We have an order from an integrator who looks after one wine estate. They need a field robot that goes along the vine rows and looks for disease, and we'd build about two a year. They add their own boxes and instruments for each trial, up to 30 kg on top, and don't want to drill holes for them. There is no room to turn round among the vines. It has to move off in any direction from standstill, sideways too, while the instruments face whichever row they like and go round as often as they like.

The gap between the foliage is 1.6 m and the netting hangs at 1.7 m. Their mapping software needs a lidar that looks out from at least 1.3 m up. The ground is soil and grass with slopes up to 15 degrees and stones 80 mm high, and there's rain, dew and dust. I want at least 1 m/s along a row and six hours on a charge. Their chargers are 48 V and run off a small solar shed, so keep the average draw to 230 W. Aim for 120 kg without the load, because they lift it onto a trailer. Somebody always walks with it. That person, and anyone standing beside it, must be able to stop it, with the emergency stop to IEC 60204-1. A dead one has to be pushed or towed out of the row.

Build cost should stay under €30,000 each, with no tooling budget on top. We're an ordinary small machine builder with machine tools, presses, a welding bay and a paint booth. Firms nearby do castings, mouldings, gears, rubber, extrusions, printing, circuit boards and spinning. Buy in whatever is cheaper to buy.

**Design reasoning**

## What the slope and the gap ask for

The parts add up to an estimated 136 kg: chassis 79, two wheels 16, caster 6.5, turning top 34.9. With 30 kg of payload that makes 166 kg. On 15 degrees the pull is 166 × 9.81 × sin 15° = 421 N. For strength I let one wheel carry the whole weight, 1.63 kN.

## Moving sideways on soil

1. **Two driven wheels, one caster, and a turning top whose axis lies 213 mm behind the axle.** Equal wheel speeds move that axis forward and opposite speeds move it sideways. The top's own motor cancels the swing of the chassis.
   - Wheels with rollers round the rim also move sideways, but on soil the small rollers pack with earth and meet an 80 mm stone as small wheels.
   - Four steered wheels need eight motors. Even with the smallest gearmotor used here, 2.5 kg, that is 20 kg against 11.5 kg for my three, plus five more servo drives to pay for.
2. **Ordinary 400 × 120 mm pneumatic tyres on a 612 mm track.** The lowest screw heads under the floor are 95 mm above the ground.
3. **A deck 1,000 mm square.** It sweeps a 1,414 mm circle and leaves 93 mm on each side of the 1.6 m gap. At 1,100 mm only 22 mm would be left. The chassis, 1,049 × 747 mm, swings inside the same circle.

## Three drives

4. **Wheels: 1.6 N m, 3,000 rpm motors geared 16 × 69/22 = 50.2:1.** At 90 % efficiency each gives 72 N m and 1.25 m/s. The pull acts about 190 mm behind the axle, so on the worst slanting heading one wheel takes 0.59 of it: 0.59 × 421 × 0.2 = 50 N m. The rest is for soft ground.
5. **Top: 0.64 N m motor, 15 × 100/20 = 75:1, 43 N m and 40 rpm.** At full wheel speed the chassis swings at 1.25/0.306 = 4.1 rad/s, or 39 rpm, so a slower gear could not cancel it. Top and payload, 64.9 kg over a 1 m square, have about 10.8 kg m² and reach that speed in a second.
6. **Gearmotors side by side.** Gear case, gearbox and motor are 52 + 95 + 160 = 307 mm long. Two end to end need 614 mm, and the tub is 410 mm inside. The spur stage moves each motor 91 mm off the axle, one ahead and one behind, so both modules are the same. A tub wide enough for two in line would make the body over 900 mm wide and heavier.
7. **One bearing cartridge, used three times**, for both wheels and the caster's swivel. Two sealed 6205 bearings sit 45 mm apart on a 25 mm C45 shaft. With 1.63 kN at the tyre's middle the outer bearing carries 1.63 × 89.5/45 = 3.2 kN, and 421 N across the slope at the ground can add 421 × 200/45 = 1.9 kN, against a static rating of 7.8 kN. Six alike are turned each year instead of four of one design and two of another, which suits the price.
8. **Two keys in each axle gear and hub.** At 72 N m the flanks see 5,760 N on 2 × 24 × 3 mm, or 40 MPa shared evenly, and 53 MPa if they share only to three quarters.

## Frame, skin and turning top

9. **A welded S235 tube frame carries the loads; a 5052 sheet shell keeps the weather out.** Moulded covers would need tools that two robots a year cannot pay for. The shell goes round the frame with 2 mm a side, filled by shims cut from 1 to 3 mm sheet, so the gap may be a millimetre out on each side.
10. **A sealed slewing bearing on a 10 mm plate carries an 800 mm square electronics box.** A slip ring brings supply, data and stop lines through the middle, so the top has no end stops. The box's floor turns 14.5 mm above the lid.
11. **Deck and mast from 40 mm slotted aluminium profile.** Instruments clamp anywhere along the slots without drilling. The 630 mm mast puts the top of the lidar at 1,492 mm.

## Power, stopping and recovery

12. **Two 48 V, 15 Ah packs**, 1,440 Wh in all; six hours at 230 W take 1,380 Wh. Computer, sensors, brakes and logic use about 110 W before converter losses, and what is left drives the robot.
13. **Stop category 1.** Two buttons on the outer faces of the deck's side rails, one at the rear and a hand-held radio stop act on a two-channel safety relay. The drives slow the robot, and after 1 s the relay removes their power and sets the brakes.
14. **Brakes of 1 N m on the motors hold 50 N m a wheel, 500 N together.** More would be worse: the caster lifts at 136 × 9.81 × 185/409 = 603 N.
15. **A key lifts the wheel brakes from a small buffer battery**, and the caster's fork has a tow eye.

## How the pieces are made

- Frame: sawn tube and 6 mm laser-cut plate, MIG welded and painted.
- Shell, lid, doors, box: laser-cut and folded 5052, 1.5 to 3 mm, welded where they need not come off.
- Drive plates, top plate, turret plate: laser-cut 6061, with bores and registers milled afterwards. Gear cases: milled from plate.
- Housings, shafts, hubs, spacers, turret ring: turned.
- Gears: 16MnCr5, hobbed, hardened, ground in the bore.
- Mast head: printed in ASA. Seals: cut from foam and EPDM sheet.
- Bought: wheels, motors, gearboxes, bearings, slewing ring, slip ring, batteries, drives, relay, sensors, profile, fasteners.

## Assembly and service

1. Weld and paint frame and shell. Bolt the top plate, with bearing and turning drive, on the frame.
2. Lower the frame into the shell, slide in the shims, screw up.
3. Push the drive modules in through the wheel arches; fit the caster from below.
4. Fit the wired heat plate from the front and the batteries from the rear.
5. Fit lid, doors, turret ring, electronics box, deck and mast, then the wheels.

Motor cables run over the heat plate and along the tub. Both doors end below the lid's skirt and come straight off, and each 6.5 kg pack slides out with the robot on its wheels. Grease nipples for the slewing bearing sit on the rear corner, so the lid stays on.

## Check against the brief

None of the changes asked for below is in the model that follows yet; all but the ramp hold up its release.

- Two a year, no tooling: met; no piece needs a mould or a die of its own.
- Endless facing: met, with a slip ring and no end stops. Any direction from standstill: met by the drives, but the caster has to swing round first; on soft soil to be tested.
- 1.6 m gap: met, 1,414 mm swept, but across a 15 degree slope the deck leans 200 mm downhill, so the robot has to keep uphill of the middle. 1.7 m netting: met, 1,492 mm. Lidar above 1.3 m: met, its window starts at 1,465 mm.
- 80 mm stones: under the body 95 mm are clear on even ground, but it isn't shown that the 15 mm to spare outlast squashed tyres and soft soil; both have to be measured under load. Climbing one with a drive wheel: to be tested. With the 260 mm caster wheel: missed from standstill; its 545 N need 545 × 120/50 = 1,308 N of push, and the drive wheels carry only 1,080 N. A larger one has to be worked out.
- 1 m/s along the row: met, 1.25 m/s. Sideways it is 1.25 × 213/306 = 0.87 m/s.
- 30 kg payload: met when low and centred: 294 N midway between the cross rail's posts, 430 mm apart, make 32 N m, about 10 MPa against the profile's 170. At a deck corner it would hang largely on single M8 end screws, so each corner is propped by a gusset down to the electronics box, two of them welded on the corner guards and one part of the corner shelf; to be tested.
- 15 degrees, drive torque: met, 50 N m of 72. Grip: to be tested. Nose-first uphill the drive wheels carry only about 680 N and need a friction of 0.62; tail-first they need 0.31, so steep rows are climbed tail-first.
- 15 degrees, parking: brake torque met straight up or down, 500 N against 421 N, but on a slant one wheel needs 248 N of its 251 N, almost no margin, and a second caster of 6.5 kg makes that 248 × 172.5/166 = 258 N: missed. Nose uphill the tyres need the same friction of 0.62; to be tested. The casters need spring-set brakes on wheel and swivel too, lifted by the same key, with a way for their current past the solid swivel shafts and a larger buffer battery; with all wheels held, tan 15° = 0.27 is enough.
- 15 degrees, tipping: not shown even at rest on even ground. With the payload centred, and its centre guessed at 100 mm above the deck, the robot tips at about 16 degrees in the worst direction; 100 mm off centre takes 2 degrees from that, a miss. An 80 mm stone under the uphill wheel tilts it by up to 9 degrees more; there it is missed. Two casters set wide apart must replace the one; nose downhill it would still tip at 21 degrees, and on a stiff frame uneven ground can leave a drive wheel hanging, so the places and springing of all four wheels and the braking downhill must be worked out anew.
- Emergency stop: to be tested. The deck's two buttons sit on the outer faces of its side rails; panel buttons like the rear one, upright between the rails, would end 8 mm below the rails' top, where payload could cover them. The rear one is red on a red panel and needs the yellow ground that IEC 60204-1 asks for. It stops in about 0.5 m on the level, but may need 1.6 m down 15 degrees. A long full-speed descent on full packs can overheat the brake resistor, which also stops the robot; a larger one or a slower descent has to be worked out.
- Nothing senses obstacles low ahead; the robot relies on the person with it. It moves only while that person, with the way ahead in view, holds down a button on the hand-held radio stop. A set with only its two stop contacts could not pass that button on, so this one has a separate output for it. Letting go takes the run signal from the drives, which slow the robot while the stop loop stays closed.
- 48 V: packs and charging socket are made for it, but full packs need 54.8 V; the buyer has to be asked where their chargers end. 230 W and six hours: to be tested; four caster brakes at 0.3 A and 24 V, like those of the wheels, take 29 W of the 120 W left for driving. The other 91 W pull at most 91 N at 1 m/s, under 6 % of the weight; soft soil can ask for more, and the packs have only 60 Wh to spare. Brakes with a lower holding current and the draw along a real row must be worked out.
- Rain, dew, dust: to be tested.
- Pushing or towing: provided for by release key and tow eye; the force to turn the motors through 50:1 is to be tested.
- 120 kg: missed, about 136 kg, and a second caster adds more. A full-width ramp must replace the lift; will the buyer accept the weight?
- No drilling for instruments: met, they clamp in the deck's slots.
- €30,000: not costed; the parts list has to be priced before release. Folded sheet, stock profile, the repeated cartridge and three motors instead of eight serve it.

design.py (build123d, millimetres) builds the pieces and their assembly, and ends with product, the parts list, where each made piece names the folder of its shop programs. Its other words: bodies: what moves as one, the first standing still; joins: how the copies of a body hold; joints: a tree, each at 0 in the pose drawn; couples: gears, screws, belts and cables; rolls: how it runs on the floor; cables: drawn only; order: each copy with the way it comes from, and how far; show: about six seconds of the product at work; along: threaded on before the wire is fixed; carries: the load of its use; yearly: how many are made in a year; spec: the ratings, loads, sizes and flows of such a product; drives: what moves each axis; tools: tool points with their payload; tolerances: datums, sizes and fits that matter, by piece. Part 1 of 4:

FILE: design.py
"""Agro MOBY vineyard scout: two driven wheels, a caster, and an offset turret that carries deck and mast."""
import math
from functools import cache

from build123d import *


# ---------------------------------------------------------------- axes
TYRE_R, TYRE_W = 200, 120           # 4.80/4.00-8
AXLE_X = -213                       # the turret axis is the origin; the door faces -x
DECK_TURN = 7.2
SWIVEL_X, TRAIL, CASTER_R = 305, 50, 130

# ---------------------------------------------------------------- holes
CLEAR = {3: 3.4, 4: 4.5, 5: 5.5, 6: 6.6, 8: 9, 10: 11}
OVERSIZE = {5: 8, 6: 9}                         # where the welded shell meets the welded frame
WIDE_WASHER, THICK_WASHER = (15, 5.3, 1.2), (15, 5.3, 2)        # M5: DIN 9021, and DIN 7349 over the oversize holes
TAP_DRILL = {3: 2.5, 4: 3.3, 5: 4.2, 6: 5, 8: 6.8, 10: 8.5, 12: 11}
PITCH = {3: 0.5, 4: 0.7, 5: 0.8, 6: 1, 8: 1.25, 10: 1.5, 12: 1}
SINK = {5: 11.2, 6: 13.44, 8: 17.92}            # heads of ISO 10642
CLINCH_HOLE, STANDOFF_HOLE = {4: 5.4, 5: 6.4}, 4.2
PANEL_PLAY = 0.3                                # round the thread of a button, socket or gland
EDGE = 0.5                                      # lead-in chamfer
RIVET_NUT_D, RIVET_NUT_L = {5: 7, 6: 9}, {5: 11, 6: 14}


def circle_of(count, across, start=0):
    turns = [math.radians(start + 360 * k / count) for k in range(count)]
    return [(across / 2 * math.cos(a), across / 2 * math.sin(a)) for a in turns]


def corners(x, y):
    return [(x, y), (-x, y), (-x, -y), (x, -y)]


def shifted(points, x, y=0):
    return [(u + x, v + y) for u, v in points]


def polar(r, degrees):
    return r * math.cos(math.radians(degrees)), r * math.sin(math.radians(degrees))


# ---------------------------------------------------------------- body shell
SHEET, COVER_T, BEND_R = 2, 1.5, 2              # lid and deck sheet are the thin covers
SETBACK = SHEET + BEND_R
FLOOR_Z, TUB_HALF, TUB_FRONT, TUB_REAR, TUB_REAR_TOP = 100, 207, -508, 92, 260
TUB_TOP = 465                                   # behind the lid's skirt
BODY_HALF, SIDE_FRONT, SIDE_REAR, SIDE_TOP = 370, -350, 368, 490
SKIRT_Z, TAIL_Z, SLOPE_FROM, SLOPE_TO = 243, 312, 53, 247
ARCH_R, ARCH_X, ARCH_Z = 237, -207, 190
LID_TOP, LID_SKIRT_Z, LID_GAP = 563.5, 462, 2
LID_HALF = BODY_HALF + LID_GAP + COVER_T
LID_OUTLINE = [(-523, -202), (-351.5, -LID_HALF), (383, -LID_HALF), (526, -230.5)]
LID_SCREWS, LID_SLOT = [(-328, 471), (355, 471)], (10, 6.5)
LID_HOLE = 243
LID_SEAL_H, FRONT_SEAL_W, REAR_SEAL_W = 20, 15, 16      # foam inside the skirt, squeezed to 10.5 and 11.5
LID_TAPE_H = 12                                 # foam along the top of the side panels
LID_POSTS = [(x, s * y) for x, y in ((-180, 50), (125, 100)) for s in (1, -1)]          # centre the lid and carry it under the V-ring
DOOR_FRAME_T, DOOR_OPENING = 3, (172, 130, 436)         # half width, bottom and top
DOOR_FRAME_X = TUB_FRONT - DOOR_FRAME_T
DOOR_HALF, DOOR_TOP, DOOR_SCREW_Y, DOOR_SCREW_Z = 205, 458, 190, [117, 227, 337, 447]
DOOR_SCREWS = [(s * DOOR_SCREW_Y, z) for z in DOOR_SCREW_Z for s in (1, -1)]
DOOR_SCREWS += [(s * DOOR_SCREW_Y / 3, DOOR_SCREW_Z[0]) for s in (1, -1)]
LABEL, LABEL_Z, LABEL_T = (297, 210), 314, 0.5
GASKET, GASKET_GAP = 3, 2                       # foam, squeezed by a third down to its spacers
GASKET_SPACER_D, GASKET_HOLE = 10, 9.5          # the foam grips them
REAR_PANEL_HALF, REAR_DOOR, REAR_OPENING = 222, (216, 316, 460), (192, 325, 450)        # half width, bottom and top
REAR_TAB_W, REAR_TAB_L = 24, 19                 # in the middle of the opening, for two of the door's screws
REAR_DOOR_SCREWS = [(0, 334), (0, 441), *[(s * 204, z) for s in (1, -1) for z in (340, 436)]]
# On the right rear facet: to the right of its middle, and height
ISOLATOR_AT, CHARGE_FUSE_AT, CHARGE_AT = (-30, 355), (28, 355), (68, 355)
REAR_STOP_AT, RELEASE_KEY_AT, NIPPLES_AT = (-55, 422), (5, 422), [(45, 422), (72, 422)]
FACET_HOLES = {22: [ISOLATOR_AT, REAR_STOP_AT, RELEASE_KEY_AT], 20: [CHARGE_AT, CHARGE_FUSE_AT], 12: NIPPLES_AT}
DRAIN_D, TUB_DRAINS = 4, [(42, s * 180) for s in (1, -1)]
CASTER_HOLE, APRON_D, APRON_BORE = 116, 146, 68.4

# ---------------------------------------------------------------- frame
TUBE, TUBE_WALL, TUBE_R = 30, 1.5, 3
SHIM_T, SHIM_W = 2, 26                          # the frame goes into the tub with this gap a side; shims are cut from 1 to 3 mm to suit
FRAME_HALF, FRAME_FRONT, FRAME_END = TUB_HALF - SHEET - SHIM_T, -501, 511
FRAME_BOTTOM, FRAME_TOP = FLOOR_Z + SETBACK, 514
RAIL_Y, RAIL_Z = FRAME_HALF - TUBE / 2, FRAME_TOP - TUBE / 2
SILL_Z = FLOOR_Z + SHEET + TUBE / 2
POST_X = [FRAME_FRONT + TUBE / 2, TUB_REAR - SETBACK - TUBE / 2]
POST_L = FRAME_TOP - TUBE - FRAME_BOTTOM
TUB_SCREW_Z = [150, 205]
CROSS_L, CROSS_SCREW_Y = 2 * (FRAME_HALF - TUBE), 150
BRACKET_T, BRACKET_TOP = 6, 350
STRUT_REACH, STRUT_ANGLE, STRUT_W = 240, 30, 18
STRUT_Y = FRAME_HALF - TUBE_R - BRACKET_T / 2   # clear of the batteries
TIE_L, TIE_FRONT_X, TIE_REAR_X, TIE_Z = 2 * (FRAME_HALF - BRACKET_T), -395, -85, [165, 325]
HANGER_HALF, HANGER_W, HANGER_R, HANGER_TOP = 75, 120, 8, 508
HANGER_BACK = SWIVEL_X + HANGER_HALF

# ---------------------------------------------------------------- batteries: one on each side of the caster; they slide out through the rear door
BATTERY_X, BATTERY_W, BATTERY_H = (-200, 100), 120, 116         # ends, from the hanger's back
BATTERY_Y, BATTERY_Z, BATTERY_GROOVE = 126, 387, 4
BATTERY_EAR_T, BATTERY_EAR_OUT, BATTERY_SCREW_Y, BATTERY_SCREW_UP = 4, 23, 52, [15, 43]
BATTERY_SCREWS = [(s * BATTERY_SCREW_Y, BATTERY_Z + up) for s in (-1, 1) for up in BATTERY_SCREW_UP]
TRAY_X, TRAY_W, TRAY_PLAY, TRAY_TOP = (255, 480), 100, 2, BATTERY_Z - BATTERY_H / 2 + BATTERY_GROOVE
FUSE_RAIL_Z, FUSE_RAIL_SPAN = 402, 56
FUSE_RAIL_SCREWS = [(s * FUSE_RAIL_SPAN / 2, FUSE_RAIL_Z) for s in (-1, 1)]

# ---------------------------------------------------------------- bearing cartridge of wheels and swivel; z runs outward from the tub's wall
SHAFT_D, COLLAR_D, BEARING_D, BEARING_W = 25, 32, 52, 15        # 6205, sealed
BEARING_Z, COLLAR_END, SHAFT_ENDS = [2, 47], 74, (-31, 103)
SEAL_D, SEAL_W, SEAL_Z = 47, 7, 64.5                            # DIN 3760
CLIP_D, CLIP_GROOVE, CLIP_T, CLIP_LUG = 55, 2.15, 2, 6.7        # DIN 472
CLIP_Z = BEARING_Z[0] - 0.1
PLATE_T, SPIGOT_D, HOUSING_FLANGE, HOUSING_ENDS = 10, 70, 110, (-5, 72)
HOUSING_SCREWS = circle_of(6, 90, 30)
SPACER_L, GEAR_SPACER_L = BEARING_Z[1] - BEARING_Z[0] - BEARING_W, 4
GEAR_BOSS_END = BEARING_Z[0] - GEAR_SPACER_L                    # clears the circlip's lugs
# Two keys in each seat, 24 of them straight: 53 MPa on the flanks at the rated 72 N m, 111 at the peak.
KEY_W, KEY_H, KEY_L, KEY_DEPTH, KEYWAY_TO = 8, 7, 28, 4, 15.8   # DIN 6885 AB
KEY_TURNS = [0, 180]
END_THREAD, END_DRILL = 20, 25
HUB_D, HUB_BOSS, HUB_FLANGE, HUB_END, PILOT_D = 136, 44, (80, 90), 104, 66
WHEEL_BOLTS, HUB_HOLES, HUB_HOLE_D = circle_of(6, 115), circle_of(6, 96, 30), 25
CAP_T, RIM_T, TYRE_Z = 7, 3, 99
FIT = 0.04                                      # play of pilots and sliding seats, off the shaft
BEARING_SEAT = BEARING_D + 0.015                # H7: the outer rings bear a standing load, and slide
JOURNAL_D, KEYED_D = SHAFT_D + 0.01, SHAFT_D - 0.02     # k6 in the bearings, g6 in gear and hub
SEAL_GRIP = 0.2                                 # of a lip seal's rubber

# ---------------------------------------------------------------- wheel drive
MODULE, GEAR_TEETH, PINION_TEETH, BACKLASH = 2, 69, 22, 0.08
CENTRES = MODULE * (GEAR_TEETH + PINION_TEETH) / 2
GEAR_FACE, GEAR_HOLES, GEAR_HOLE_D = (-32, -12), circle_of(8, 90, 22.5), 25
CASE_DEPTH, CASE_FLOOR, CASE_R, CASE_ROOM, CASE_WALL = 52, 8, (86, 55), (74, 43), 12
CASE_SCREWS = [polar(CASE_R[0] - CASE_WALL / 2, a) for a in (90, 150, 210, 270)] + shifted([polar(CASE_R[1] - CASE_WALL / 2, a) for a in (50, -50)], CENTRES)
DOWELS, DOWEL_D, DOWEL_L, DOWEL_DEPTH = [(CASE_WALL / 2 - CASE_R[0], 0), (CENTRES + CASE_R[1] - CASE_WALL / 2, 0)], 5, 16, 9
DOWEL_SLIDE = DOWEL_D + 0.03
CASE_THREAD, CASE_DRILL = 13, 17
WINDOW_PLAY, TUB_WINDOW_PLAY = 1.5, 3
# Each gear case holds 120 cm3 of semi-fluid gear grease NLGI 00, and is filled and drained through the drive plate
CASE_PLUGS, CASE_PLUG_D, CASE_PLUG_PITCH, CASE_PLUG_L = [polar(66, a) for a in (72, -72)], 10, 1, 8
MODULE_SCREWS = [(162, 0), (-162, 0), *corners(85, 82)]
PLATE_OUTLINE = [(177, 22), (102, 95)]
# Planetary gearboxes, 80 and 60 series: body, length, pilot, bolt circle, screw, shaft, shaft end, collar, key width, key depth, keyway
WHEEL_BOX = dict(d=80, length=95, pilot=60, circle=70, screw=6, shaft=20, end=40, collar=25, key=6, sunk=3.5, keyway=12.8, ratio=16)
TURRET_BOX = dict(d=60, length=85, pilot=40, circle=52, screw=5, shaft=14, end=35, collar=17, key=5, sunk=3, keyway=9.3, ratio=15)
BOX_COLLAR, BOX_KEY_L = 4, 25
DRIVE_PINION = dict(module=MODULE, teeth=PINION_TEETH, box=WHEEL_BOX, hub=34, face=(19, 41))
# Servo motors, 60 flange.
MOTOR_SQUARE, MOTOR_FLANGE, MOTOR_PILOT, MOTOR_SHAFT, MOTOR_SHAFT_L = 60, 8, 50, 14, 30
MOTOR_SCREWS, MOTOR_KEY = circle_of(4, 70, 45), (4, 0, 16.5)
WHEEL_MOTOR_L, TURRET_MOTOR_L, MOTOR_RPM = 160, 125, 3000

# ---------------------------------------------------------------- caster
FORK_TOP, FORK_T, FORK_LEDGE, FORK_INSIDE, FORK_HALF, FORK_EYE = 290, 5, 4, 148, 72, 26
CASTER_W, CASTER_HUB, CASTER_AXLE = 85, 76, 20
CASTER_SPACER = (FORK_INSIDE - CASTER_HUB) / 2 - 0.2
TOW_EYE_AT, TOW_EYE_D, TOW_EYE_WEB = (-88, 0), 22, 11           # ahead of the swivel, so that the caster follows a rope
SWIVEL_Z = FORK_TOP + HUB_FLANGE[1]

# ---------------------------------------------------------------- turret
RING_MODULE, RING_TEETH = 2.5, 100
TURRET_PINION = dict(module=RING_MODULE, teeth=20, box=TURRET_BOX, hub=28, face=(13, 36))
PINION_X = -RING_MODULE * (RING_TEETH + TURRET_PINION["teeth"]) / 2
TOP_PLATE_X, TOP_PLATE_BOLTS = (-210, 140), [(x, s * RAIL_Y) for x in (-190, 120) for s in (1, -1)]
SLEW_Z = FRAME_TOP + PLATE_T
SLEW_BORE, SLEW_PILOT, SLEW_RACE, SLEW_D, SLEW_H, SLEW_STEP = 140, 150, 196, 240, 30, 4
SLEW_INNER_SCREWS, SLEW_OUTER_SCREWS = circle_of(8, 170, 22.5), circle_of(8, 220, 22.5)
GROOVE_W, GROOVE_DEPTH = 12, 2.5
TURRET_RING_Z, TURRET_RING_D, TURRET_RING_BORE, TURRET_RING_PILOT = SLEW_Z + SLEW_STEP + SLEW_H, 238, 186, 204
SLIP_D, SLIP_L, SLIP_FLANGE, SLIP_ROTOR, SLIP_FLATS = 50, 70, 4, 26, 22
SLIP_SCREWS = circle_of(3, 62, 30)
HOME_AT, HOME_L, HOME_TIP = (0, 51), 70, 574.5
# Lithium grease NLGI 2 comes from the nipples on the rear facet, to the slewing bearing's port and to its teeth
GREASE_PORT, GREASE_NOZZLE_R, GREASE_NOZZLE_TURN, GREASE_FITTING_L = (0, 85), 145, 155, 18
GREASE_NOZZLE_AT = polar(GREASE_NOZZLE_R, GREASE_NOZZLE_TURN)

# ---------------------------------------------------------------- upper box
BOX_HALF, BOX_Z, DECK_Z, BOX_LIP = 400, 578, 740, 28
BOX_TOP = DECK_Z - COVER_T - GASKET_GAP
BOX_FLOOR = BOX_Z + SHEET
DECK_POST_AT = circle_of(4, 430)
DECK_POST_L = DECK_Z - COVER_T - BOX_FLOOR - PLATE_T
TURRET_PLATE_D, TURRET_ARM = 250, (480, 70)
DECK_SCREWS = [(385 * x - u * y, 385 * y + u * x) for x, y in ((1, 0), (0, 1), (-1, 0), (0, -1)) for u in (-300, -100, 100, 300)]
DECK_EDGE, DECK_EDGE_L, DECK_EDGE_GAP = 10, 736, 3              # the deck sheet's edges are turned down outside the box
BOX_DRAINS = corners(380, 380)
GUARD_LEGS, GUARD_BOLTS, GUARD_BOLT_Z, GUARD_LIP = (166, 132), (272, 318), [612, 662], 14
ANGLE_BOLT, ANGLE_BOLT_Z, ANGLE_LEG, ANGLE_NECK, ANGLE_STEP_Z, ANGLE_Z = 387, [612, 637, 715], 38, 25, 655, 582
GUSSET_OUT, GUSSET_Z = 92, 626
SHELF_OUT, SHELF_L, SHELF_W, SHELF_T = 70, 135, 50, 3
SOCKETS = [(x, z) for x in (8, 54) for z in (620, 660)]
KNOB = (112, 645)
CAMERA, CAMERA_AT, CAMERA_SCREW = (160, 60, 40), (218, 615), 55
RAIL_SCREW_Z, RAIL_SCREW_SPAN, RAIL_MID = 696, 548, 83
FAN_AT, FAN_D, FAN_SCREWS = (160, 657), 76, corners(35.75, 35.75)
STOPS_AT = [(75, -315), (75, 315)]              # sockets for the leads of the stops on the deck's side rails
DECK_STOP, DECK_STOP_EAR, DECK_STOP_SHANK = (76, 40, 38), 16, (22, 20)
DECK_STOP_SCREWS = [(s * (DECK_STOP[0] + DECK_STOP_EAR) / 2, 0) for s in (-1, 1)]
LIDAR_SOCKET_AT, ANTENNA_SOCKETS_AT = (-190, 318), [(286, -320), (314, -320)]
PUCK_AT, RADIO_PUCK_AT = (250, 250), (110, 150)
GAMEPAD_AT = (-325, 315)

# ---------------------------------------------------------------- deck and mast
PROFILE, SLOT, SLOT_LIP, SLOT_DEPTH, CORE_D = 40, 8.2, 3, 12, 6.8       # 40 x 40, slot 8
HEAD_HOLE, CORE_THREAD = 13.5, 24
DECK = 1000
DECK_TOP, DECK_RAIL_AT = DECK_Z + PROFILE, (DECK - PROFILE) / 2
END_RAIL_L = DECK - 2 * PROFILE
HALF_RAIL_L = (END_RAIL_L - PROFILE) / 2
MAST_L = 630
MAST_TOP = DECK_TOP + MAST_L
BRACE_T, BRACE_W, BRACE_OUT, BRACE_UP, BRACE_TAB = 3, 30, 140, 158, 37
BRACE_SCREW = 21                                # from the bend
HEAD_WALL, HEAD_ROOF, HEAD_SLEEVE, HEAD_DROP, HEAD_RIBS, HEAD_SHELF_T = 5, 15, 25, 123, (75, 42), 7
HEAD_SHELF, LIMITER_D, LIMITER_L, ARM_LIMITER_D = (-25, 92, -97, 25), 14, 6, 9
HEAD_SCREW_Z = [-65, -100]                      # from the mast's top
HEAD_SET_SCREW, INSERT_D, INSERT_L = (-15, -16), 5, 4
TIE_BAND_Z, TIE_BAND_W, TIE_BAND_T, TIE_TAIL = 1262, 3.6, 1.2, 69
# Spare slot nuts in the outer slots of the left and the front rail.
SPARE_NUTS_LEFT, SPARE_NUTS_FRONT = [-91, -57, -29, 238], [433, 310, 271, 238]
LIDAR_AT, LIDAR_PLATE, LIDAR_PLATE_T = (40, -45), 104, 8
LIDAR_SCREWS, LIDAR_PLATE_SCREWS = corners(24, 18), [(44, 44), (44, -44), (-44, -44)]
ARM_T, ARM_Z, ARM_OUT, BALL_Y, BALL_STEM_Z, DOME_Y, DOME_D, DOME_H = 5, -131, 135, -109, 20, -207, 125, 49

# ---------------------------------------------------------------- electrics: length, width, height, and places
HEAT_T, HEAT_HALF, HEAT_Z = 5, 168, (134, 432)
HEAT_X = TIE_FRONT_X - TUBE / 2
UNIT_FLANGE, UNIT_EAR = 4, 12
SERVO, SERVO_AT, SERVO_PLUG = (96, 72, 36), [(u, 370) for u in (-88, 0, 88)], 34
CONTACTOR, CONTACTOR_AT = (56, 56, 62), (-135, 262)
FUSE_BLOCK, FUSE_BLOCK_AT = (56, 68, 36), (-62, 262)
FUSE, FUSE_AT = (56, 28, 32), (-122, 178)
SHUNT, SHUNT_AT = (52, 60, 26), (-66, 178)
CONVERTER, CONVERTER_AT = (62, 90, 32), (25, 178)
RELEASE_BATTERY, RELEASE_BATTERY_AT = (62, 60, 58), (108, 178)
BOARD, BOARD_T, BOARD_AT, STANDOFF_L = (170, 76), 1.6, (72, 262), 12
BOARD_HOLES = [(x, y) for x in (-80, 0, 80) for y in (-33, 33)]
RESISTOR, RESISTOR_AT = (260, 60, 30), (-6, 0)  # on the tub's floor, which cools it
# On the rail behind the rear door: width, height, depth, and place along it.
MINUS_BLOCK, MINUS_BLOCK_AT = (16, 60, 52), -27
MAIN_FUSE, MAIN_FUSE_AT = (27, 96, 76), -4
SAFETY_RELAY, SAFETY_RELAY_AT = (22.5, 99, 118), 23
COMPUTER, COMPUTER_AT = (160, 120, 65), (225, -215)
ROUTER, ROUTER_AT = (115, 95, 44), (225, 215)
RECEIVER, RECEIVER_AT = (70, 55, 26), (-215, -215)
DECK_CONVERTER_AT = (-215, 180)
RADIO, RADIO_AT = (110, 70, 36), (10, 320)


def ears(size, at=(0, 0), upright=False):
    """The two screw holes of a flanged unit."""
    reach = (size[0] + UNIT_EAR) / 2
    return shifted([(0, reach), (0, -reach)] if upright else [(reach, 0), (-reach, 0)], *at)


HEAT_UNITS = [*[(SERVO, at) for at in SERVO_AT], (CONTACTOR, CONTACTOR_AT), (FUSE_BLOCK, FUSE_BLOCK_AT), (FUSE, FUSE_AT), (CONVERTER, CONVERTER_AT), (SHUNT, SHUNT_AT),
              (RELEASE_BATTERY, RELEASE_BATTERY_AT)]
HEAT_UNIT_SCREWS = [p for size, at in HEAT_UNITS for p in ears(size, at, upright=True)]
HEAT_SCREWS = [(s * CROSS_SCREW_Y, z) for z in TIE_Z for s in (1, -1)]
BOX_UNIT_SCREWS = [p for size, at in ((COMPUTER, COMPUTER_AT), (ROUTER, ROUTER_AT), (RECEIVER, RECEIVER_AT), (CONVERTER, DECK_CONVERTER_AT), (RADIO, RADIO_AT))
                   for p in ears(size, at)]
FLOOR_SCREWS = [(x, s * CROSS_SCREW_Y) for x in (POST_X[0], TIE_REAR_X, POST_X[1]) for s in (1, -1)]
RESISTOR_SCREWS = ears(RESISTOR, RESISTOR_AT, upright=True)

# The upper box's walls, seen from outside: u to the right, v the height above the ground.
WALLS = {name: Plane(origin=(BOX_HALF * x, BOX_HALF * y, 0), x_dir=(-y, x, 0), z_dir=(x, y, 0))
         for name, x, y in (("front", -1, 0), ("left", 0, -1), ("rear", 1, 0), ("right", 0, 1))}
GUARD_SCREWS = [(wall, u, z) for wall, u in (("front", GUARD_BOLTS[0]), ("left", -GUARD_BOLTS[1]), ("rear", GUARD_BOLTS[0]), ("right", -GUARD_BOLTS[1])) for z in GUARD_BOLT_Z]
ANGLE_SCREWS = [(wall, s * ANGLE_BOLT, z) for wall, s in (("front", -1), ("right", 1), ("left", 1), ("rear", -1)) for z in ANGLE_BOLT_Z]
RAIL_AT = [("front", -RAIL_MID), ("left", RAIL_MID)]
RAIL_SCREWS = [(wall, u + s * RAIL_SCREW_SPAN / 2, RAIL_SCREW_Z) for wall, u in RAIL_AT for s in (1, -1)]
HIDDEN_WALLS = ["rear", "right"]

ON_FLOOR = (Align.CENTER, Align.CENTER, Align.MIN)
HANGING = (Align.CENTER, Align.CENTER, Align.MAX)
UNDERSIDE = Plane(origin=(0, 0, 0), x_dir=(1, 0, 0), z_dir=(0, 0, -1))


# ================================================================ features
def outline(points, radius=0):
    """A flat face through points, its corners rounded."""
    if sum(a[0] * b[1] - a[1] * b[0] for a, b in zip(points, points[1:] + points[:1])) < 0:
        points = points[::-1]
    face = Face(Wire.make_polygon(points))
    return face.fillet_2d(radius, face.vertices()) if radius else face


def oblong(x0, x1, y0, y1, radius=0):
    return outline([(x0, y0), (x1, y0), (x1, y1), (x0, y1)], radius)


def pad(face, thickness, plane=Plane.XY, mode=Mode.ADD):
    """Extrudes a face from a plane, along its normal."""
    extrude(plane * face, amount=thickness, dir=plane.z_dir, mode=mode)


def cut(face, depth, plane=Plane.XY):
    pad(face, depth, plane, Mode.SUBTRACT)


def holes(points, d, depth, plane=Plane.XY):
    """Round holes that go into a plane, against its normal."""
    with Locations(*[plane * Pos(*p) for p in points]):
        Cylinder(d / 2, depth, align=HANGING, mode=Mode.SUBTRACT)


def tapped(points, d, thread, drill, plane=Plane.XY):
    holes(points, d, thread, plane)
    holes(points, TAP_DRILL[d], drill, plane)


def countersunk(points, d, depth, plane=Plane.XY):
    holes(points, CLEAR[d], depth, plane)
    with Locations(*[plane * Pos(*p) for p in points]):
        Cone(CLEAR[d] / 2, SINK[d] / 2, (SINK[d] - CLEAR[d]) / 2, align=HANGING, mode=Mode.SUBTRACT)


def lead_in(points, d, plane=Plane.XY):
    """Chamfers the mouths of holes."""
    with Locations(*[plane * Pos(*p) for p in points]):
        Cone(d / 2, d / 2 + EDGE, EDGE, align=HANGING, mode=Mode.SUBTRACT)


def post(d, z0, z1, at=(0, 0), mode=Mode.ADD):
    with Locations((*at, z0)):
        Cylinder(d / 2, z1 - z0, align=ON_FLOOR, mode=mode)


def spun(points, radius=0, mode=Mode.ADD):
    """Revolves a half section of (r, z) about z."""
    revolve(Plane.XZ * outline(points, radius), Axis.Z, mode=mode)


def steps(z0, *seats):
    """The (r, z) line of stepped diameters, each given as (d, end)."""
    line = []
    for d, z1 in seats:
        line += [(d / 2, z0), (d / 2, z1)]
        z0 = z1
    return line


def half_section(outside, inside=None, edge=EDGE):
    """A turned piece's half section, with a chamfer on each outer corner that has room for one."""
    points = [Vector(*p) for p in outside + (inside or [(0, outside[0][1]), (0, outside[-1][1])])[::-1]]
    section = []
    for a, b, c in zip(points[-1:] + points[:-1], points, points[1:] + points[:1]):
        if b.X > 0 and (b - a).cross(c - b).Z > 0 and min((b - a).length, (c - b).length) > 3.5 * edge:
            section += [b + (a - b).normalized() * edge, b + (c - b).normalized() * edge]
        else:
            section.append(b)
    return [(p.X, p.Y) for p in section]


def bent_section(points, t, r):
    """The section of a bent sheet that lies to the left of a line of points; r is the inside radius."""
    points, sides = [Vector(*p) for p in points], []
    ways = [(b - a).normalized() for a, b in zip(points, points[1:])]
    lefts = [Vector(-w.Y, w.X) for w in ways]
    for side in (0, t):
        here, edges = points[0] + lefts[0] * side, []
        for corner, w0, w1, n0, n1 in zip(points[1:], ways, ways[1:], lefts, lefts[1:]):
            turn = math.atan2(w0.cross(w1).Z, w0.dot(w1))
            out = r + t if turn > 0 else -r
            centre = corner - w0 * abs(out * math.tan(turn / 2)) + n0 * out
            arc = [centre + n * (side - out) for n in (n0, (n0 + n1).normalized(), n1)]
            edges += [Edge.make_line(here, arc[0]), Edge.make_three_point_arc(*arc)]
            here = arc[2]
        sides += [*edges, Edge.make_line(here, points[-1] + lefts[-1] * side)]
    ends = [Edge.make_line(p, p + n * t) for p, n in ((points[0], lefts[0]), (points[-1], lefts[-1]))]
    return Face(Wire(sides + ends))


def folded(points, width, plane, t=SHEET, r=BEND_R):
    """A bent sheet, evenly to both sides of the plane of its section."""
    pad(bent_section(points, t, r), width, plane.offset(-width / 2))


def upright(a, b, z=0):
    """The plane that stands on the line from a to b; its normal points to the right of that line."""
    way = (Vector(*b) - Vector(*a)).normalized()
    return Plane(origin=(*a, z), x_dir=way, z_dir=(way.Y, -way.X, 0))


def belt_line(*discs):
    """The outline round a row of discs (x, r) on the x axis."""
    lean = [math.degrees(math.acos((r0 - r1) / (x1 - x0))) for (x0, r0), (x1, r1) in zip(discs, discs[1:])]
    on = lambda disc, a: Vector(disc[0], 0) + Vector(*polar(disc[1], a))
    arc = lambda disc, a, b: Edge.make_three_point_arc(on(disc, a), on(disc, (a + b) / 2), on(disc, b))
    edges = [arc(discs[0], lean[0], 360 - lean[0]), arc(discs[-1], -lean[-1], lean[-1])]
    for s in (1, -1):
        edges += [Edge.make_line(on(p, s * a), on(q, s * a)) for p, q, a in zip(discs, discs[1:], lean)]
        edges += [arc(p, s * a, s * b) for p, a, b in zip(discs[1:], lean, lean[1:])]
    return Face(Wire(edges))


def gear_outline(module, teeth, over=0):
    """Involute teeth of 20 degrees, one of them on +x; over carries them on past the tip circle."""
    pitch, angle = module * teeth / 2, math.radians(20)
    base, root, tip = pitch * math.cos(angle), pitch - 1.25 * module, pitch + module + over
    involute = lambda a: math.tan(a) - a
    half = lambda r: math.degrees((math.pi * module / 2 - BACKLASH) / (2 * pitch) + involute(angle) - involute(math.acos(min(base / r, 1))))
    radii = [root + (tip - root) * k / 5 for k in range(6)]
    edges = []
    for mid in (360 * k / teeth for k in range(teeth)):
        up, down = ([polar(r, mid + s * half(r)) for r in radii] for s in (-1, 1))
        edges += [Edge.make_spline([Vector(*p) for p in up]), Edge.make_three_point_arc(up[-1], polar(tip, mid), down[-1]), Edge.make_spline([Vector(*p) for p in down[::-1]]),
                  Edge.make_three_point_arc(down[0], polar(root, mid + 180 / teeth), polar(root, mid + 360 / teeth - half(root)))]
    return Face(Wire(edges))


def keyway(width, to, z0, z1, turns=(0,)):
    for turn in turns:
        cut(Rot(0, 0, turn) * oblong(0, to, -width / 2, width / 2), z1 - z0, Plane.XY.offset(z0))


def key_seat(width, length, floor, z, depth, mode=Mode.SUBTRACT, turn=0):
    """A round-ended slot in the +x side of a shaft along z, or so far round from it."""
    with BuildSketch(Plane.YZ.rotated((0, 0, turn)).offset(floor)) as slot:
        with Locations((0, z)):
            SlotOverall(length, width, rotation=90)
    extrude(slot.sketch, amount=depth, mode=mode)


def hexagon(across_flats, z0, z1, mode=Mode.ADD):
    pad(outline(circle_of(6, across_flats / math.cos(math.radians(30)))), z1 - z0, Plane.XY.offset(z0), mode)


# ================================================================ frame
def frame_tube(length):
    """Square tube along z, from 0."""
    h = TUBE / 2
    pad(oblong(-h, h, -h, h, TUBE_R), length)
    cut(oblong(TUBE_WALL - h, h - TUBE_WALL, TUBE_WALL - h, h - TUBE_WALL, TUBE_R - TUBE_WALL), length)


TUBE_FACE = Plane(origin=(TUBE / 2, 0, 0), x_dir=(0, 0, 1), z_dir=(1, 0, 0))
POST_HOLES = [z - FRAME_BOTTOM for z in TUB_SCREW_Z]
RAIL_L, RAIL_BOLT_AT = FRAME_END - FRAME_FRONT, [x - FRAME_FRONT for x, y in TOP_PLATE_BOLTS if y > 0]


def rivet_nut_holes(heights, plane, d=5):
    holes([(z, 0) for z in heights], RIVET_NUT_D[d], 2 * TUBE_WALL, plane)
    lead_in([(z, 0) for z in heights], RIVET_NUT_D[d], plane)


def cross_screws(length):
    return [length / 2 - CROSS_SCREW_Y, length / 2 + CROSS_SCREW_Y]


def make_top_rail():
    with BuildPart() as rail:
        frame_tube(RAIL_L)
        rivet_nut_holes(RAIL_BOLT_AT, TUBE_FACE, 6)
    return rail.part


def make_frame_post():
    with BuildPart() as tube:
        frame_tube(POST_L)
        rivet_nut_holes(POST_HOLES, TUBE_FACE)
    return tube.part


def make_cross_tube(length=CROSS_L):
    with BuildPart() as tube:
        frame_tube(length)
        rivet_nut_holes(cross_screws(length), TUBE_FACE)
    return tube.part


def make_bracket_tie():
    return make_cross_tube(TIE_L)


def drive_window(play=WINDOW_PLAY):
    small, large = CASE_R[1] + play, CASE_R[0] + play
    return belt_line((-CENTRES, small), (0, large), (CENTRES, small))


def make_drive_bracket():
    """Stands between the posts; its origin is on the axle."""
    x0, x1 = POST_X[0] + TUBE / 2 - AXLE_X, POST_X[1] - TUBE / 2 - AXLE_X
    y0, y1 = FRAME_BOTTOM - TYRE_R, BRACKET_TOP - TYRE_R
    with BuildPart() as bracket:
        pad(oblong(x0, x1, y0, y1, 3), BRACKET_T)
        cut(drive_window(), BRACKET_T)
        cut(oblong(x1 - 88, x1 - 22, y0 + 24, y1 - 24, 15), BRACKET_T)
        cut(oblong(-150, 95, 102, y1 - 18, 10), BRACKET_T)
        cut(outline([(x0 + 20, y0 + 24), (-206, y0 + 24), (-206, -4), (-184, -4), (-118, 92), (x0 + 20, 92)], 10), BRACKET_T)
        cut(outline([(166, 34), (166, 94), (104, 94)], 10), BRACKET_T)
        holes(MODULE_SCREWS, 6, BRACKET_T, Plane.XY.offset(BRACKET_T))
    return bracket.part


def make_knee_strut():
    """Props a top rail over the caster; its origin is in the corner between rear post and rail."""
    angle = math.radians(STRUT_ANGLE)
    drop = STRUT_REACH * math.tan(angle)
    with BuildPart() as strut:
        pad(outline([(0, -drop), (STRUT_REACH, 0), (STRUT_REACH - STRUT_W / math.sin(angle), 0), (0, STRUT_W / math.cos(angle) - drop)], 1), BRACKET_T)
    return strut.part


def drive_plate_outline():
    (x0, y0), (x1, y1) = PLATE_OUTLINE
    half = [(x0, -y0), (x0, y0), (x1, y1), (-x1, y1)]
    return outline(half + [(-x, -y) for x, y in half], 12)


def make_side_shim():
    """Slides down between frame and tub, by its two tails; along the robot, and height above the ground."""
    axle, top, low = Pos(AXLE_X, TYRE_R), Plane.XY.offset(SHIM_T), TUB_SCREW_Z[0] - SHIM_W / 2
    with BuildPart() as shim:
        pad(axle * drive_plate_outline(), SHIM_T)
        pad(oblong(*POST_X, TYRE_R - SHIM_W / 2, TYRE_R + SHIM_W / 2), SHIM_T)
        for x in POST_X:
            pad(oblong(x - SHIM_W / 2, x + SHIM_W / 2, low, TUB_TOP, 6), SHIM_T)
        cut(axle * drive_window(TUB_WINDOW_PLAY), SHIM_T)
        holes(shifted(MODULE_SCREWS, AXLE_X, TYRE_R), OVERSIZE[6], SHIM_T, top)
        holes([(x, z) for x in POST_X for z in TUB_SCREW_Z], OVERSIZE[5], SHIM_T, top)
    return shim.part


HANGER_FACE = Plane(origin=(HANGER_HALF, 0, PLATE_T - SWIVEL_Z), x_dir=(0, 1, 0), z_dir=(1, 0, 0))      # its back, with heights above the ground


def make_caster_hanger():
    height = HANGER_TOP - SWIVEL_Z + PLATE_T
    with BuildPart() as hanger:
        folded([(-HANGER_HALF, height), (-HANGER_HALF, 0), (HANGER_HALF, 0), (HANGER_HALF, height)], HANGER_W, Plane.XZ, BRACKET_T, HANGER_R)
        cut(oblong(-34, 34, 54, height - 30, 12), 2 * HANGER_HALF, Plane.YZ.offset(-HANGER_HALF))
        holes(BATTERY_SCREWS, 6, BRACKET_T, HANGER_FACE)
        holes(FUSE_RAIL_SCREWS, 5, BRACKET_T, HANGER_FACE)
        holes([(0, 0)], SPIGOT_D + PANEL_PLAY, BRACKET_T, Plane.XY.offset(BRACKET_T))
        holes(HOUSING_SCREWS, 6, BRACKET_T, Plane.XY.offset(BRACKET_T))
    return hanger.part


# ================================================================ body shell; these pieces have their origin on the ground under the turret axis
def make_tub():
    inner, front, rear = TUB_HALF - SETBACK, TUB_FRONT, TUB_REAR - SETBACK
    floor, side = Plane.XY.offset(FLOOR_Z + SHEET), Plane.XZ.offset(-TUB_HALF)
    with BuildPart() as tub:
        folded([(-TUB_HALF, TUB_TOP), (-TUB_HALF, FLOOR_Z), (TUB_HALF, FLOOR_Z), (TUB_HALF, TUB_TOP)], rear - front, Plane.YZ.offset((front + rear) / 2))
        folded([(rear - SHEET, FLOOR_Z), (TUB_REAR, FLOOR_Z), (TUB_REAR, TUB_REAR_TOP)], 2 * inner, Plane.XZ)
        cut(Pos(AXLE_X, TYRE_R) * drive_window(TUB_WINDOW_PLAY), 2 * TUB_HALF, side)
        holes(shifted(MODULE_SCREWS, AXLE_X, TYRE_R), OVERSIZE[6], 2 * TUB_HALF, Plane.XZ.offset(TUB_HALF))
        holes([(x, z) for x in POST_X for z in TUB_SCREW_Z], OVERSIZE[5], 2 * TUB_HALF, Plane.XZ.offset(TUB_HALF))
        holes(FLOOR_SCREWS, OVERSIZE[5], SHEET, floor)
        holes(RESISTOR_SCREWS, CLEAR[4], SHEET, floor)
        holes(TUB_DRAINS, DRAIN_D, SHEET, floor)
    return tub.part


FACET_SLANT = SHEET / math.sqrt(2)
FRONT_FACET = (SIDE_FRONT - BODY_HALF + TUB_HALF + FACET_SLANT, -TUB_HALF - FACET_SLANT)
REAR_FACET = (FRAME_END + SHEET, FRAME_END + SHEET - SIDE_REAR - BODY_HALF)
ARCH_REACH = math.sqrt(ARCH_R ** 2 - (SKIRT_Z - ARCH_Z) ** 2)
CONTROL_FACET = Plane(origin=((SIDE_REAR + REAR_FACET[0]) / 2, (BODY_HALF - REAR_FACET[1]) / 2, 0), x_dir=(-1, 1, 0), z_dir=(1, 1, 0))


@cache
def make_left_side_panel():
    knee, side = (SIDE_FRONT, -BODY_HALF), Plane.XZ.offset(BODY_HALF)
    facet = upright(knee, (knee[0] + 1, knee[1] - 1))
    flat_from = SIDE_FRONT + SETBACK * math.tan(math.radians(22.5))
    knee_z = ARCH_Z + math.sqrt(ARCH_R ** 2 - (flat_from - ARCH_X) ** 2)
    on_facet = [((ARCH_X - SIDE_FRONT - ARCH_R * math.cos(a)) * math.sqrt(2), ARCH_Z + ARCH_R * math.sin(a))
                for a0, a1 in [(math.asin((SKIRT_Z - ARCH_Z) / ARCH_R), math.asin((knee_z - ARCH_Z) / ARCH_R))] for a in (a0, (a0 + a1) / 2, a1)]
    on_facet[2] = (SIDE_FRONT - flat_from, knee_z)
    with BuildPart() as panel:
        folded([FRONT_FACET, knee, (SIDE_REAR, -BODY_HALF), REAR_FACET], SIDE_TOP - SKIRT_Z, Plane.XY.offset((SIDE_TOP + SKIRT_Z) / 2))
        # The wheel arch runs through the side and on into the front facet.
        with BuildSketch(side) as arch:
            with Locations((ARCH_X, ARCH_Z)):
                Circle(ARCH_R)
            add(oblong(-FRAME_END, flat_from, -ARCH_R, SIDE_TOP), mode=Mode.SUBTRACT)
        extrude(arch.sketch, amount=-SHEET, mode=Mode.SUBTRACT)
        with BuildSketch(facet) as nose:
            with BuildLine():
                ThreePointArc(*on_facet)
                Polyline(on_facet[2], (SETBACK * 2, knee_z), (SETBACK * 2, SKIRT_Z), on_facet[0])
            make_face()
        extrude(nose.sketch, amount=SETBACK * 3, both=True, mode=Mode.SUBTRACT)
        cut(outline([(SLOPE_FROM, SKIRT_Z), (SLOPE_TO, TAIL_Z), (2 * FRAME_END, TAIL_Z), (2 * FRAME_END, SKIRT_Z)]), -BODY_HALF, side)
        holes(LID_SCREWS, CLINCH_HOLE[5], SHEET, side)
    return panel.part


def make_right_side_panel():
    with BuildPart() as panel:
        add(make_left_side_panel())
        mirror(about=Plane.XZ, mode=Mode.REPLACE)
        for thread, spots in FACET_HOLES.items():
            holes(spots, thread + PANEL_PLAY, 2 * SHEET, CONTROL_FACET.offset(SHEET / 2))
    return panel.part


LINER_TOE = ARCH_X - ARCH_REACH - SHEET
FACET_INSIDE = SIDE_FRONT - BODY_HALF + 2 * FACET_SLANT         # x + y on the inner face of the left front facet


@cache
def make_left_arch_liner():
    """Follows the arch from sill to sill, and the facet at its front end."""
    wall, knee = SHEET - BODY_HALF, FACET_INSIDE + BODY_HALF - SHEET
    with BuildPart() as drum:
        pad(Pos(ARCH_X, ARCH_Z) * Face(Wire.make_circle(ARCH_R + SHEET)), BODY_HALF, Plane.XZ)
        pad(outline([(FACET_INSIDE + TUB_HALF, -TUB_HALF), (knee + 1, wall), (TUB_REAR, wall), (TUB_REAR, -TUB_HALF)]), ARCH_R, Plane.XY.offset(SKIRT_Z + 0.5), Mode.INTERSECT)
    with BuildPart() as liner:
        thicken(drum.faces().filter_by(GeomType.CYLINDER), -SHEET)
    return liner.part


def make_right_arch_liner():
    with BuildPart() as liner:
        add(make_left_arch_liner())
        mirror(about=Plane.XZ, mode=Mode.REPLACE)
    return liner.part


def make_toe_plate():
    """Closes the corner between liner, tub and facet from below; its origin is at the right angle."""
    leg = LINER_TOE - TUB_HALF - FACET_INSIDE
    with BuildPart() as plate:
        pad(outline([(0, 0), (-leg, 0), (0, -leg)], 1), SHEET)
    return plate.part


def rear_opening():
    half, low, high = REAR_OPENING
    tab = REAR_TAB_W / 2
    right = [(tab, low + REAR_TAB_L), (tab, low), (half, low), (half, high), (tab, high), (tab, high - REAR_TAB_L)]
    return outline(right + [(-y, z) for y, z in right[::-1]], 5)


def make_rear_floor():
    half, end = BODY_HALF - SHEET, FRAME_END + SHEET
    start, chamfer_from = ARCH_X + ARCH_REACH + SHEET + 0.1, SIDE_REAR - 2 * FACET_SLANT + SHEET - 0.5
    slope = Plane(origin=(SLOPE_FROM, 0, SKIRT_Z), x_dir=(SLOPE_TO - SLOPE_FROM, 0, TAIL_Z - SKIRT_Z), z_dir=(SKIRT_Z - TAIL_Z, 0, SLOPE_TO - SLOPE_FROM))
    notch = (TUB_REAR + 0.8 - SLOPE_FROM) / slope.x_dir.X
    rear = Plane.YZ.offset(end)
    with BuildPart() as floor:
        folded([(start, SKIRT_Z), (SLOPE_FROM, SKIRT_Z), (SLOPE_TO, TAIL_Z), (end, TAIL_Z), (end, FRAME_TOP)], 2 * half, Plane.XZ)
        cut(oblong(-TUB_HALF, notch, -TUB_HALF, TUB_HALF), 40, slope.offset(-10))
        for s in (1, -1):
            cut(outline([(chamfer_from, s * half), (chamfer_from + half - REAR_PANEL_HALF - SETBACK, s * (REAR_PANEL_HALF + SETBACK)), (end - 2 * SETBACK, s * REAR_PANEL_HALF),
                         (end, s * REAR_PANEL_HALF), (end, s * half)]), FRAME_TOP - SKIRT_Z, Plane.XY.offset(SKIRT_Z))
        holes([(SWIVEL_X, 0)], CASTER_HOLE, SHEET, Plane.XY.offset(TAIL_Z + SHEET))
        holes([(s * CROSS_SCREW_Y, RAIL_Z) for s in (1, -1)], OVERSIZE[5], SHEET, rear)
        cut(rear_opening(), -SHEET, rear)
        holes(REAR_DOOR_SCREWS, CLINCH_HOLE[5], SHEET, rear)
    return floor.part


def make_swivel_apron():
    """Closes the floor round the swivel's housing, over which it is stretched."""
    with BuildPart() as apron:
        post(APRON_D, 0, GASKET)
        post(APRON_BORE, 0, GASKET, mode=Mode.SUBTRACT)
    return apron.part


def make_lid():
    plan = LID_OUTLINE + [(x, -y) for x, y in LID_OUTLINE[::-1]]
    setback = COVER_T + BEND_R
    shorter = setback * math.tan(math.radians(22.5))
    with BuildPart() as lid:
        pad(Face(outline(plan).outer_wire().offset_2d(-setback, Kind.INTERSECTION)), COVER_T, Plane.XY.offset(LID_TOP - COVER_T))
        for a, b in zip(plan, plan[1:] + plan[:1]):
            wall, length = upright(a, b), math.dist(a, b)
            across = Plane(origin=wall.origin + wall.x_dir * length / 2, x_dir=wall.z_dir, z_dir=-wall.x_dir)
            folded([(0, LID_SKIRT_Z), (0, LID_TOP), (-setback - COVER_T, LID_TOP)], length - 2 * shorter, across, COVER_T)
        holes([(0, 0)], LID_HOLE, COVER_T, Plane.XY.offset(LID_TOP))
        holes(LID_POSTS, CLEAR[5], COVER_T, Plane.XY.offset(LID_TOP))
        with BuildSketch(Plane.XZ) as slots:
            with Locations(*LID_SCREWS):
                SlotOverall(*LID_SLOT)
        extrude(slots.sketch, amount=LID_HALF, both=True, mode=Mode.SUBTRACT)
    return lid.part


def make_rear_lid_seal():
    """Fills the gap between the lid's skirt and the three rear faces of the shell."""
    (x0, y0), (x1, y1), bevel = *LID_OUTLINE[2:], math.tan(math.radians(22.5))
    skirt = [(x0 - COVER_T * bevel, y0 + COVER_T), (x1 - COVER_T, y1 + COVER_T * bevel)]
    shell = [(skirt[1][0] - REAR_SEAL_W, skirt[1][1] + REAR_SEAL_W * bevel), (skirt[0][0] - REAR_SEAL_W * math.sqrt(2), y0 + COVER_T)]
    with BuildPart() as seal:
        pad(outline(skirt + [(x, -y) for x, y in skirt[::-1] + shell[::-1]] + shell), LID_SEAL_H)
    return seal.part


def make_front_lid_seal():
    """Between the lid's skirt and the door frame; its ends follow the skirt round to the tapes."""
    x, y = LID_OUTLINE[0][0] + COVER_T, LID_OUTLINE[0][1] + 1
    half = [(x, y), (x + y + TUB_HALF, -TUB_HALF), (x + FRONT_SEAL_W, -TUB_HALF)]
    with BuildPart() as seal:
        pad(outline(half + [(u, -v) for u, v in half[::-1]]), LID_SEAL_H)
    return seal.part


def make_lid_tape():
    """On the left side panel and its front facet; its origin is at half its height."""
    line = [FRONT_FACET, (SIDE_FRONT, -BODY_HALF), (LID_SCREWS[1][0], -BODY_HALF)]
    with BuildPart() as tape:
        folded(line[::-1], LID_TAPE_H, Plane.XY, GASKET, SETBACK)
    return tape.part


# Doors and their gaskets lie in their own planes: across, and height above the ground.
def door_opening():
    half, low, high = DOOR_OPENING
    return oblong(-half, half, low, high, 5)


def make_door_frame():
    """Welded on the tub's front edges."""
    with BuildPart() as plate:
        pad(oblong(-TUB_HALF, TUB_HALF, FLOOR_Z, SIDE_TOP, SETBACK), DOOR_FRAME_T)
        cut(door_opening(), DOOR_FRAME_T)
        holes(DOOR_SCREWS, CLINCH_HOLE[5], DOOR_FRAME_T, Plane.XY.offset(DOOR_FRAME_T))
    return plate.part


def make_cover(half, low, high, screws):
    with BuildPart() as cover:
        pad(oblong(-half, half, low, high, 3), SHEET)
        holes(screws, CLEAR[5], SHEET, Plane.XY.offset(SHEET))
    return cover.part


def make_cover_gasket(half, low, high, screws, opening):
    with BuildPart() as gasket:
        pad(oblong(-half, half, low, high, 3), GASKET)
        cut(opening, GASKET)
        holes(screws, GASKET_HOLE, GASKET, Plane.XY.offset(GASKET))
    return gasket.part


def make_door():
    """Ends below the lid's skirt, so that it comes straight off."""
    return make_cover(DOOR_HALF, FLOOR_Z, DOOR_TOP, DOOR_SCREWS)


def make_door_gasket():
    return make_cover_gasket(DOOR_HALF, FLOOR_Z, DOOR_TOP, DOOR_SCREWS, door_opening())


def make_rear_door():
    return make_cover(*REAR_DOOR, REAR_DOOR_SCREWS)


def make_rear_door_gasket():
    return make_cover_gasket(*REAR_DOOR, REAR_DOOR_SCREWS, rear_opening())


def make_label():
    with BuildPart() as label:
        Box(*LABEL, LABEL_T, align=ON_FLOOR)
    return label.part


def make_battery_tray():
    """A channel that stands on its legs, and guides a battery by the groove in its case; its origin is the middle of its top."""
    half, foot = TRAY_W / 2, TAIL_Z + SHEET - TRAY_TOP
    with BuildPart() as tray:
        folded([(half, foot), (half, 0), (-half, 0), (-half, foot)], TRAY_X[1] - TRAY_X[0], Plane.YZ)
    return tray.part


def make_heat_plate():
    top = Plane.XY.offset(HEAT_T)
    with BuildPart() as plate:
        pad(oblong(-HEAT_HALF, HEAT_HALF, *HEAT_Z, 8), HEAT_T)
        holes(HEAT_SCREWS, CLEAR[5], HEAT_T, top)
        holes(HEAT_UNIT_SCREWS, 4, HEAT_T, top)
        holes(shifted(BOARD_HOLES, *BOARD_AT), STANDOFF_HOLE, HEAT_T, top)
    return plate.part


def make_stop_board():
    with BuildPart() as board:
        Box(*BOARD, BOARD_T, align=ON_FLOOR)
        holes(BOARD_HOLES, 3.2, BOARD_T, Plane.XY.offset(BOARD_T))
    return board.part


# ================================================================ bearing cartridge
HOUSING_SECTION = half_section(
    steps(HOUSING_ENDS[0], (SPIGOT_D - FIT, PLATE_T), (HOUSING_FLANGE, 2 * PLATE_T), (SPIGOT_D, HOUSING_ENDS[1])),
    steps(HOUSING_ENDS[0], (BEARING_SEAT, BEARING_Z[1] + BEARING_W), (SEAL_D, HOUSING_ENDS[1])))
SHAFT_SEATS = [(KEYED_D, 0), (JOURNAL_D, BEARING_Z[1] + BEARING_W), (COLLAR_D, COLLAR_END), (KEYED_D, SHAFT_ENDS[1])]
HUB_SECTION = half_section(steps(COLLAR_END, (HUB_BOSS, HUB_FLANGE[0]), (HUB_D, HUB_FLANGE[1]), (PILOT_D - 0.1, HUB_END)), steps(COLLAR_END, (SHAFT_D, HUB_END)))
CAP_SECTION = half_section(steps(0, (PILOT_D - 0.4, CAP_T)))
GEAR_SECTION = half_section(steps(GEAR_FACE[0], (MODULE * (GEAR_TEETH + 2), GEAR_FACE[1]), (HUB_BOSS, GEAR_BOSS_END)), steps(GEAR_FACE[0], (SHAFT_D, GEAR_BOSS_END)))

CASTER_AXLE_SECTION = half_section(steps(-FORK_INSIDE / 2, (CASTER_AXLE - FIT, FORK_INSIDE / 2)))
TURRET_RING_SECTION = half_section(
    steps(-3, (SLEW_RACE - 0.1, 0), (TURRET_RING_D, BOX_Z - TURRET_RING_Z), (TURRET_RING_PILOT - 0.1, BOX_FLOOR + 2 - TURRET_RING_Z)),
    steps(-3, (TURRET_RING_BORE, BOX_FLOOR + 2 - TURRET_RING_Z)))


def sleeve_section(d, bore, length):
    return half_section(steps(0, (d, length)), steps(0, (bore, length)), 0.3)


SPACER_SECTION = sleeve_section(COLLAR_D, SHAFT_D + 0.1, SPACER_L)
GEAR_SPACER_SECTION = steps(0, (COLLAR_D, GEAR_SPACER_L)) + steps(0, (SHAFT_D + 0.1, GEAR_SPACER_L))[::-1]
CASTER_SPACER_SECTION = sleeve_section(27, CASTER_AXLE + 0.1, CASTER_SPACER)


def make_axle_housing():
    with BuildPart() as housing:
        spun(HOUSING_SECTION)
        post(CLIP_D, CLIP_Z - CLIP_GROOVE, CLIP_Z, mode=Mode.SUBTRACT)
        holes(HOUSING_SCREWS, CLEAR[6], PLATE_T, Plane.XY.offset(2 * PLATE_T))
    return housing.part


def end_threads(z0, z1):
    tapped([(0, 0)], 8, END_THREAD, END_DRILL, Plane.XY.offset(z1))
    tapped([(0, 0)], 8, END_THREAD, END_DRILL, Plane(origin=(0, 0, z0), z_dir=(0, 0, -1)))


def make_axle_shaft():
    with BuildPart() as shaft:
        spun(half_section(steps(SHAFT_ENDS[0], *SHAFT_SEATS)))
        end_threads(*SHAFT_ENDS)
        for end in SHAFT_ENDS:
            for turn in KEY_TURNS:
                key_seat(KEY_W, 2 * KEY_L, SHAFT_D / 2 - KEY_DEPTH, end, KEY_H, turn=turn)
    return shaft.part


def make_sleeve(section):
    with BuildPart() as sleeve:
        spun(section)
    return sleeve.part


def make_bearing_spacer():
    return make_sleeve(SPACER_SECTION)


def make_gear_spacer():
    return make_sleeve(GEAR_SPACER_SECTION)


def make_caster_spacer():
    return make_sleeve(CASTER_SPACER_SECTION)


def make_hub():
    with BuildPart() as hub:
        spun(HUB_SECTION)
        keyway(KEY_W, KEYWAY_TO, COLLAR_END, HUB_END, KEY_TURNS)
        for points, d in ((WHEEL_BOLTS, 10), (HUB_HOLES, HUB_HOLE_D)):
            holes(points, d, HUB_FLANGE[1] - HUB_FLANGE[0], Plane.XY.offset(HUB_FLANGE[1]))
    return hub.part


def make_shaft_cap():
    with BuildPart() as cap:
        spun(CAP_SECTION)
        countersunk([(0, 0)], 8, CAP_T, Plane.XY.offset(CAP_T))
    return cap.part


# ================================================================ wheel drive
def make_drive_plate():
    top = Plane.XY.offset(PLATE_T)
    with BuildPart() as plate:
        pad(drive_plate_outline(), PLATE_T)
        holes([(0, 0)], SPIGOT_D, PLATE_T, top)
        lead_in([(0, 0)], SPIGOT_D, top)
        holes(HOUSING_SCREWS, 6, PLATE_T, top)
        holes(DOWELS, DOWEL_SLIDE, PLATE_T, top)
        holes(CASE_PLUGS, CASE_PLUG_D, PLATE_T, top)
        countersunk(CASE_SCREWS + MODULE_SCREWS, 6, PLATE_T, top)
    return plate.part


def box_screws(box):
    return circle_of(4, box["circle"], 45)


def case_outline(radii):
    return belt_line((0, radii[0]), (CENTRES, radii[1]))


def make_gear_case():
    floor = Plane.XY.offset(CASE_FLOOR - CASE_DEPTH)
    with BuildPart() as case:
        pad(case_outline(CASE_R), -CASE_DEPTH)
        cut(case_outline(CASE_ROOM), CASE_FLOOR - CASE_DEPTH)
        holes([(CENTRES, 0)], WHEEL_BOX["pilot"], CASE_FLOOR, floor)
        holes(shifted(box_screws(WHEEL_BOX), CENTRES), CLEAR[6], CASE_FLOOR, floor)
        tapped(CASE_SCREWS, 6, CASE_THREAD, CASE_DRILL)
        holes(DOWELS, DOWEL_D, DOWEL_DEPTH)
        lead_in(DOWELS, DOWEL_D)
        lead_in([(CENTRES, 0)], WHEEL_BOX["pilot"], UNDERSIDE.offset(CASE_DEPTH))
    return case.part


def make_axle_gear():
    with BuildPart() as gear:
        spun(GEAR_SECTION)
        keyway(KEY_W, KEYWAY_TO, GEAR_FACE[0], GEAR_BOSS_END, KEY_TURNS)
        holes(GEAR_HOLES, GEAR_HOLE_D, GEAR_FACE[1] - GEAR_FACE[0], Plane.XY.offset(GEAR_FACE[1]))
        pad(gear_outline(MODULE, GEAR_TEETH, 0.3), GEAR_FACE[0] - 2, Plane.XY.offset(1), Mode.INTERSECT)
    return gear.part


def pinion_section(module, teeth, box, hub, face):
    return half_section(steps(BOX_COLLAR, (hub, face[0]), (module * (teeth + 2), face[1])), steps(BOX_COLLAR, (box["shaft"], face[1])))


def make_pinion(module, teeth, box, hub, face):
    """z = 0 is the face of its gearbox."""
    with BuildPart() as pinion:
        spun(pinion_section(module, teeth, box, hub, face))
        keyway(box["key"], box["keyway"], BOX_COLLAR, face[1])
        pad(gear_outline(module, teeth, 0.3), face[1] + 1, mode=Mode.INTERSECT)
    return pinion.part


def make_drive_pinion():
    return make_pinion(**DRIVE_PINION)


def make_turret_pinion():
    return make_pinion(**TURRET_PINION)
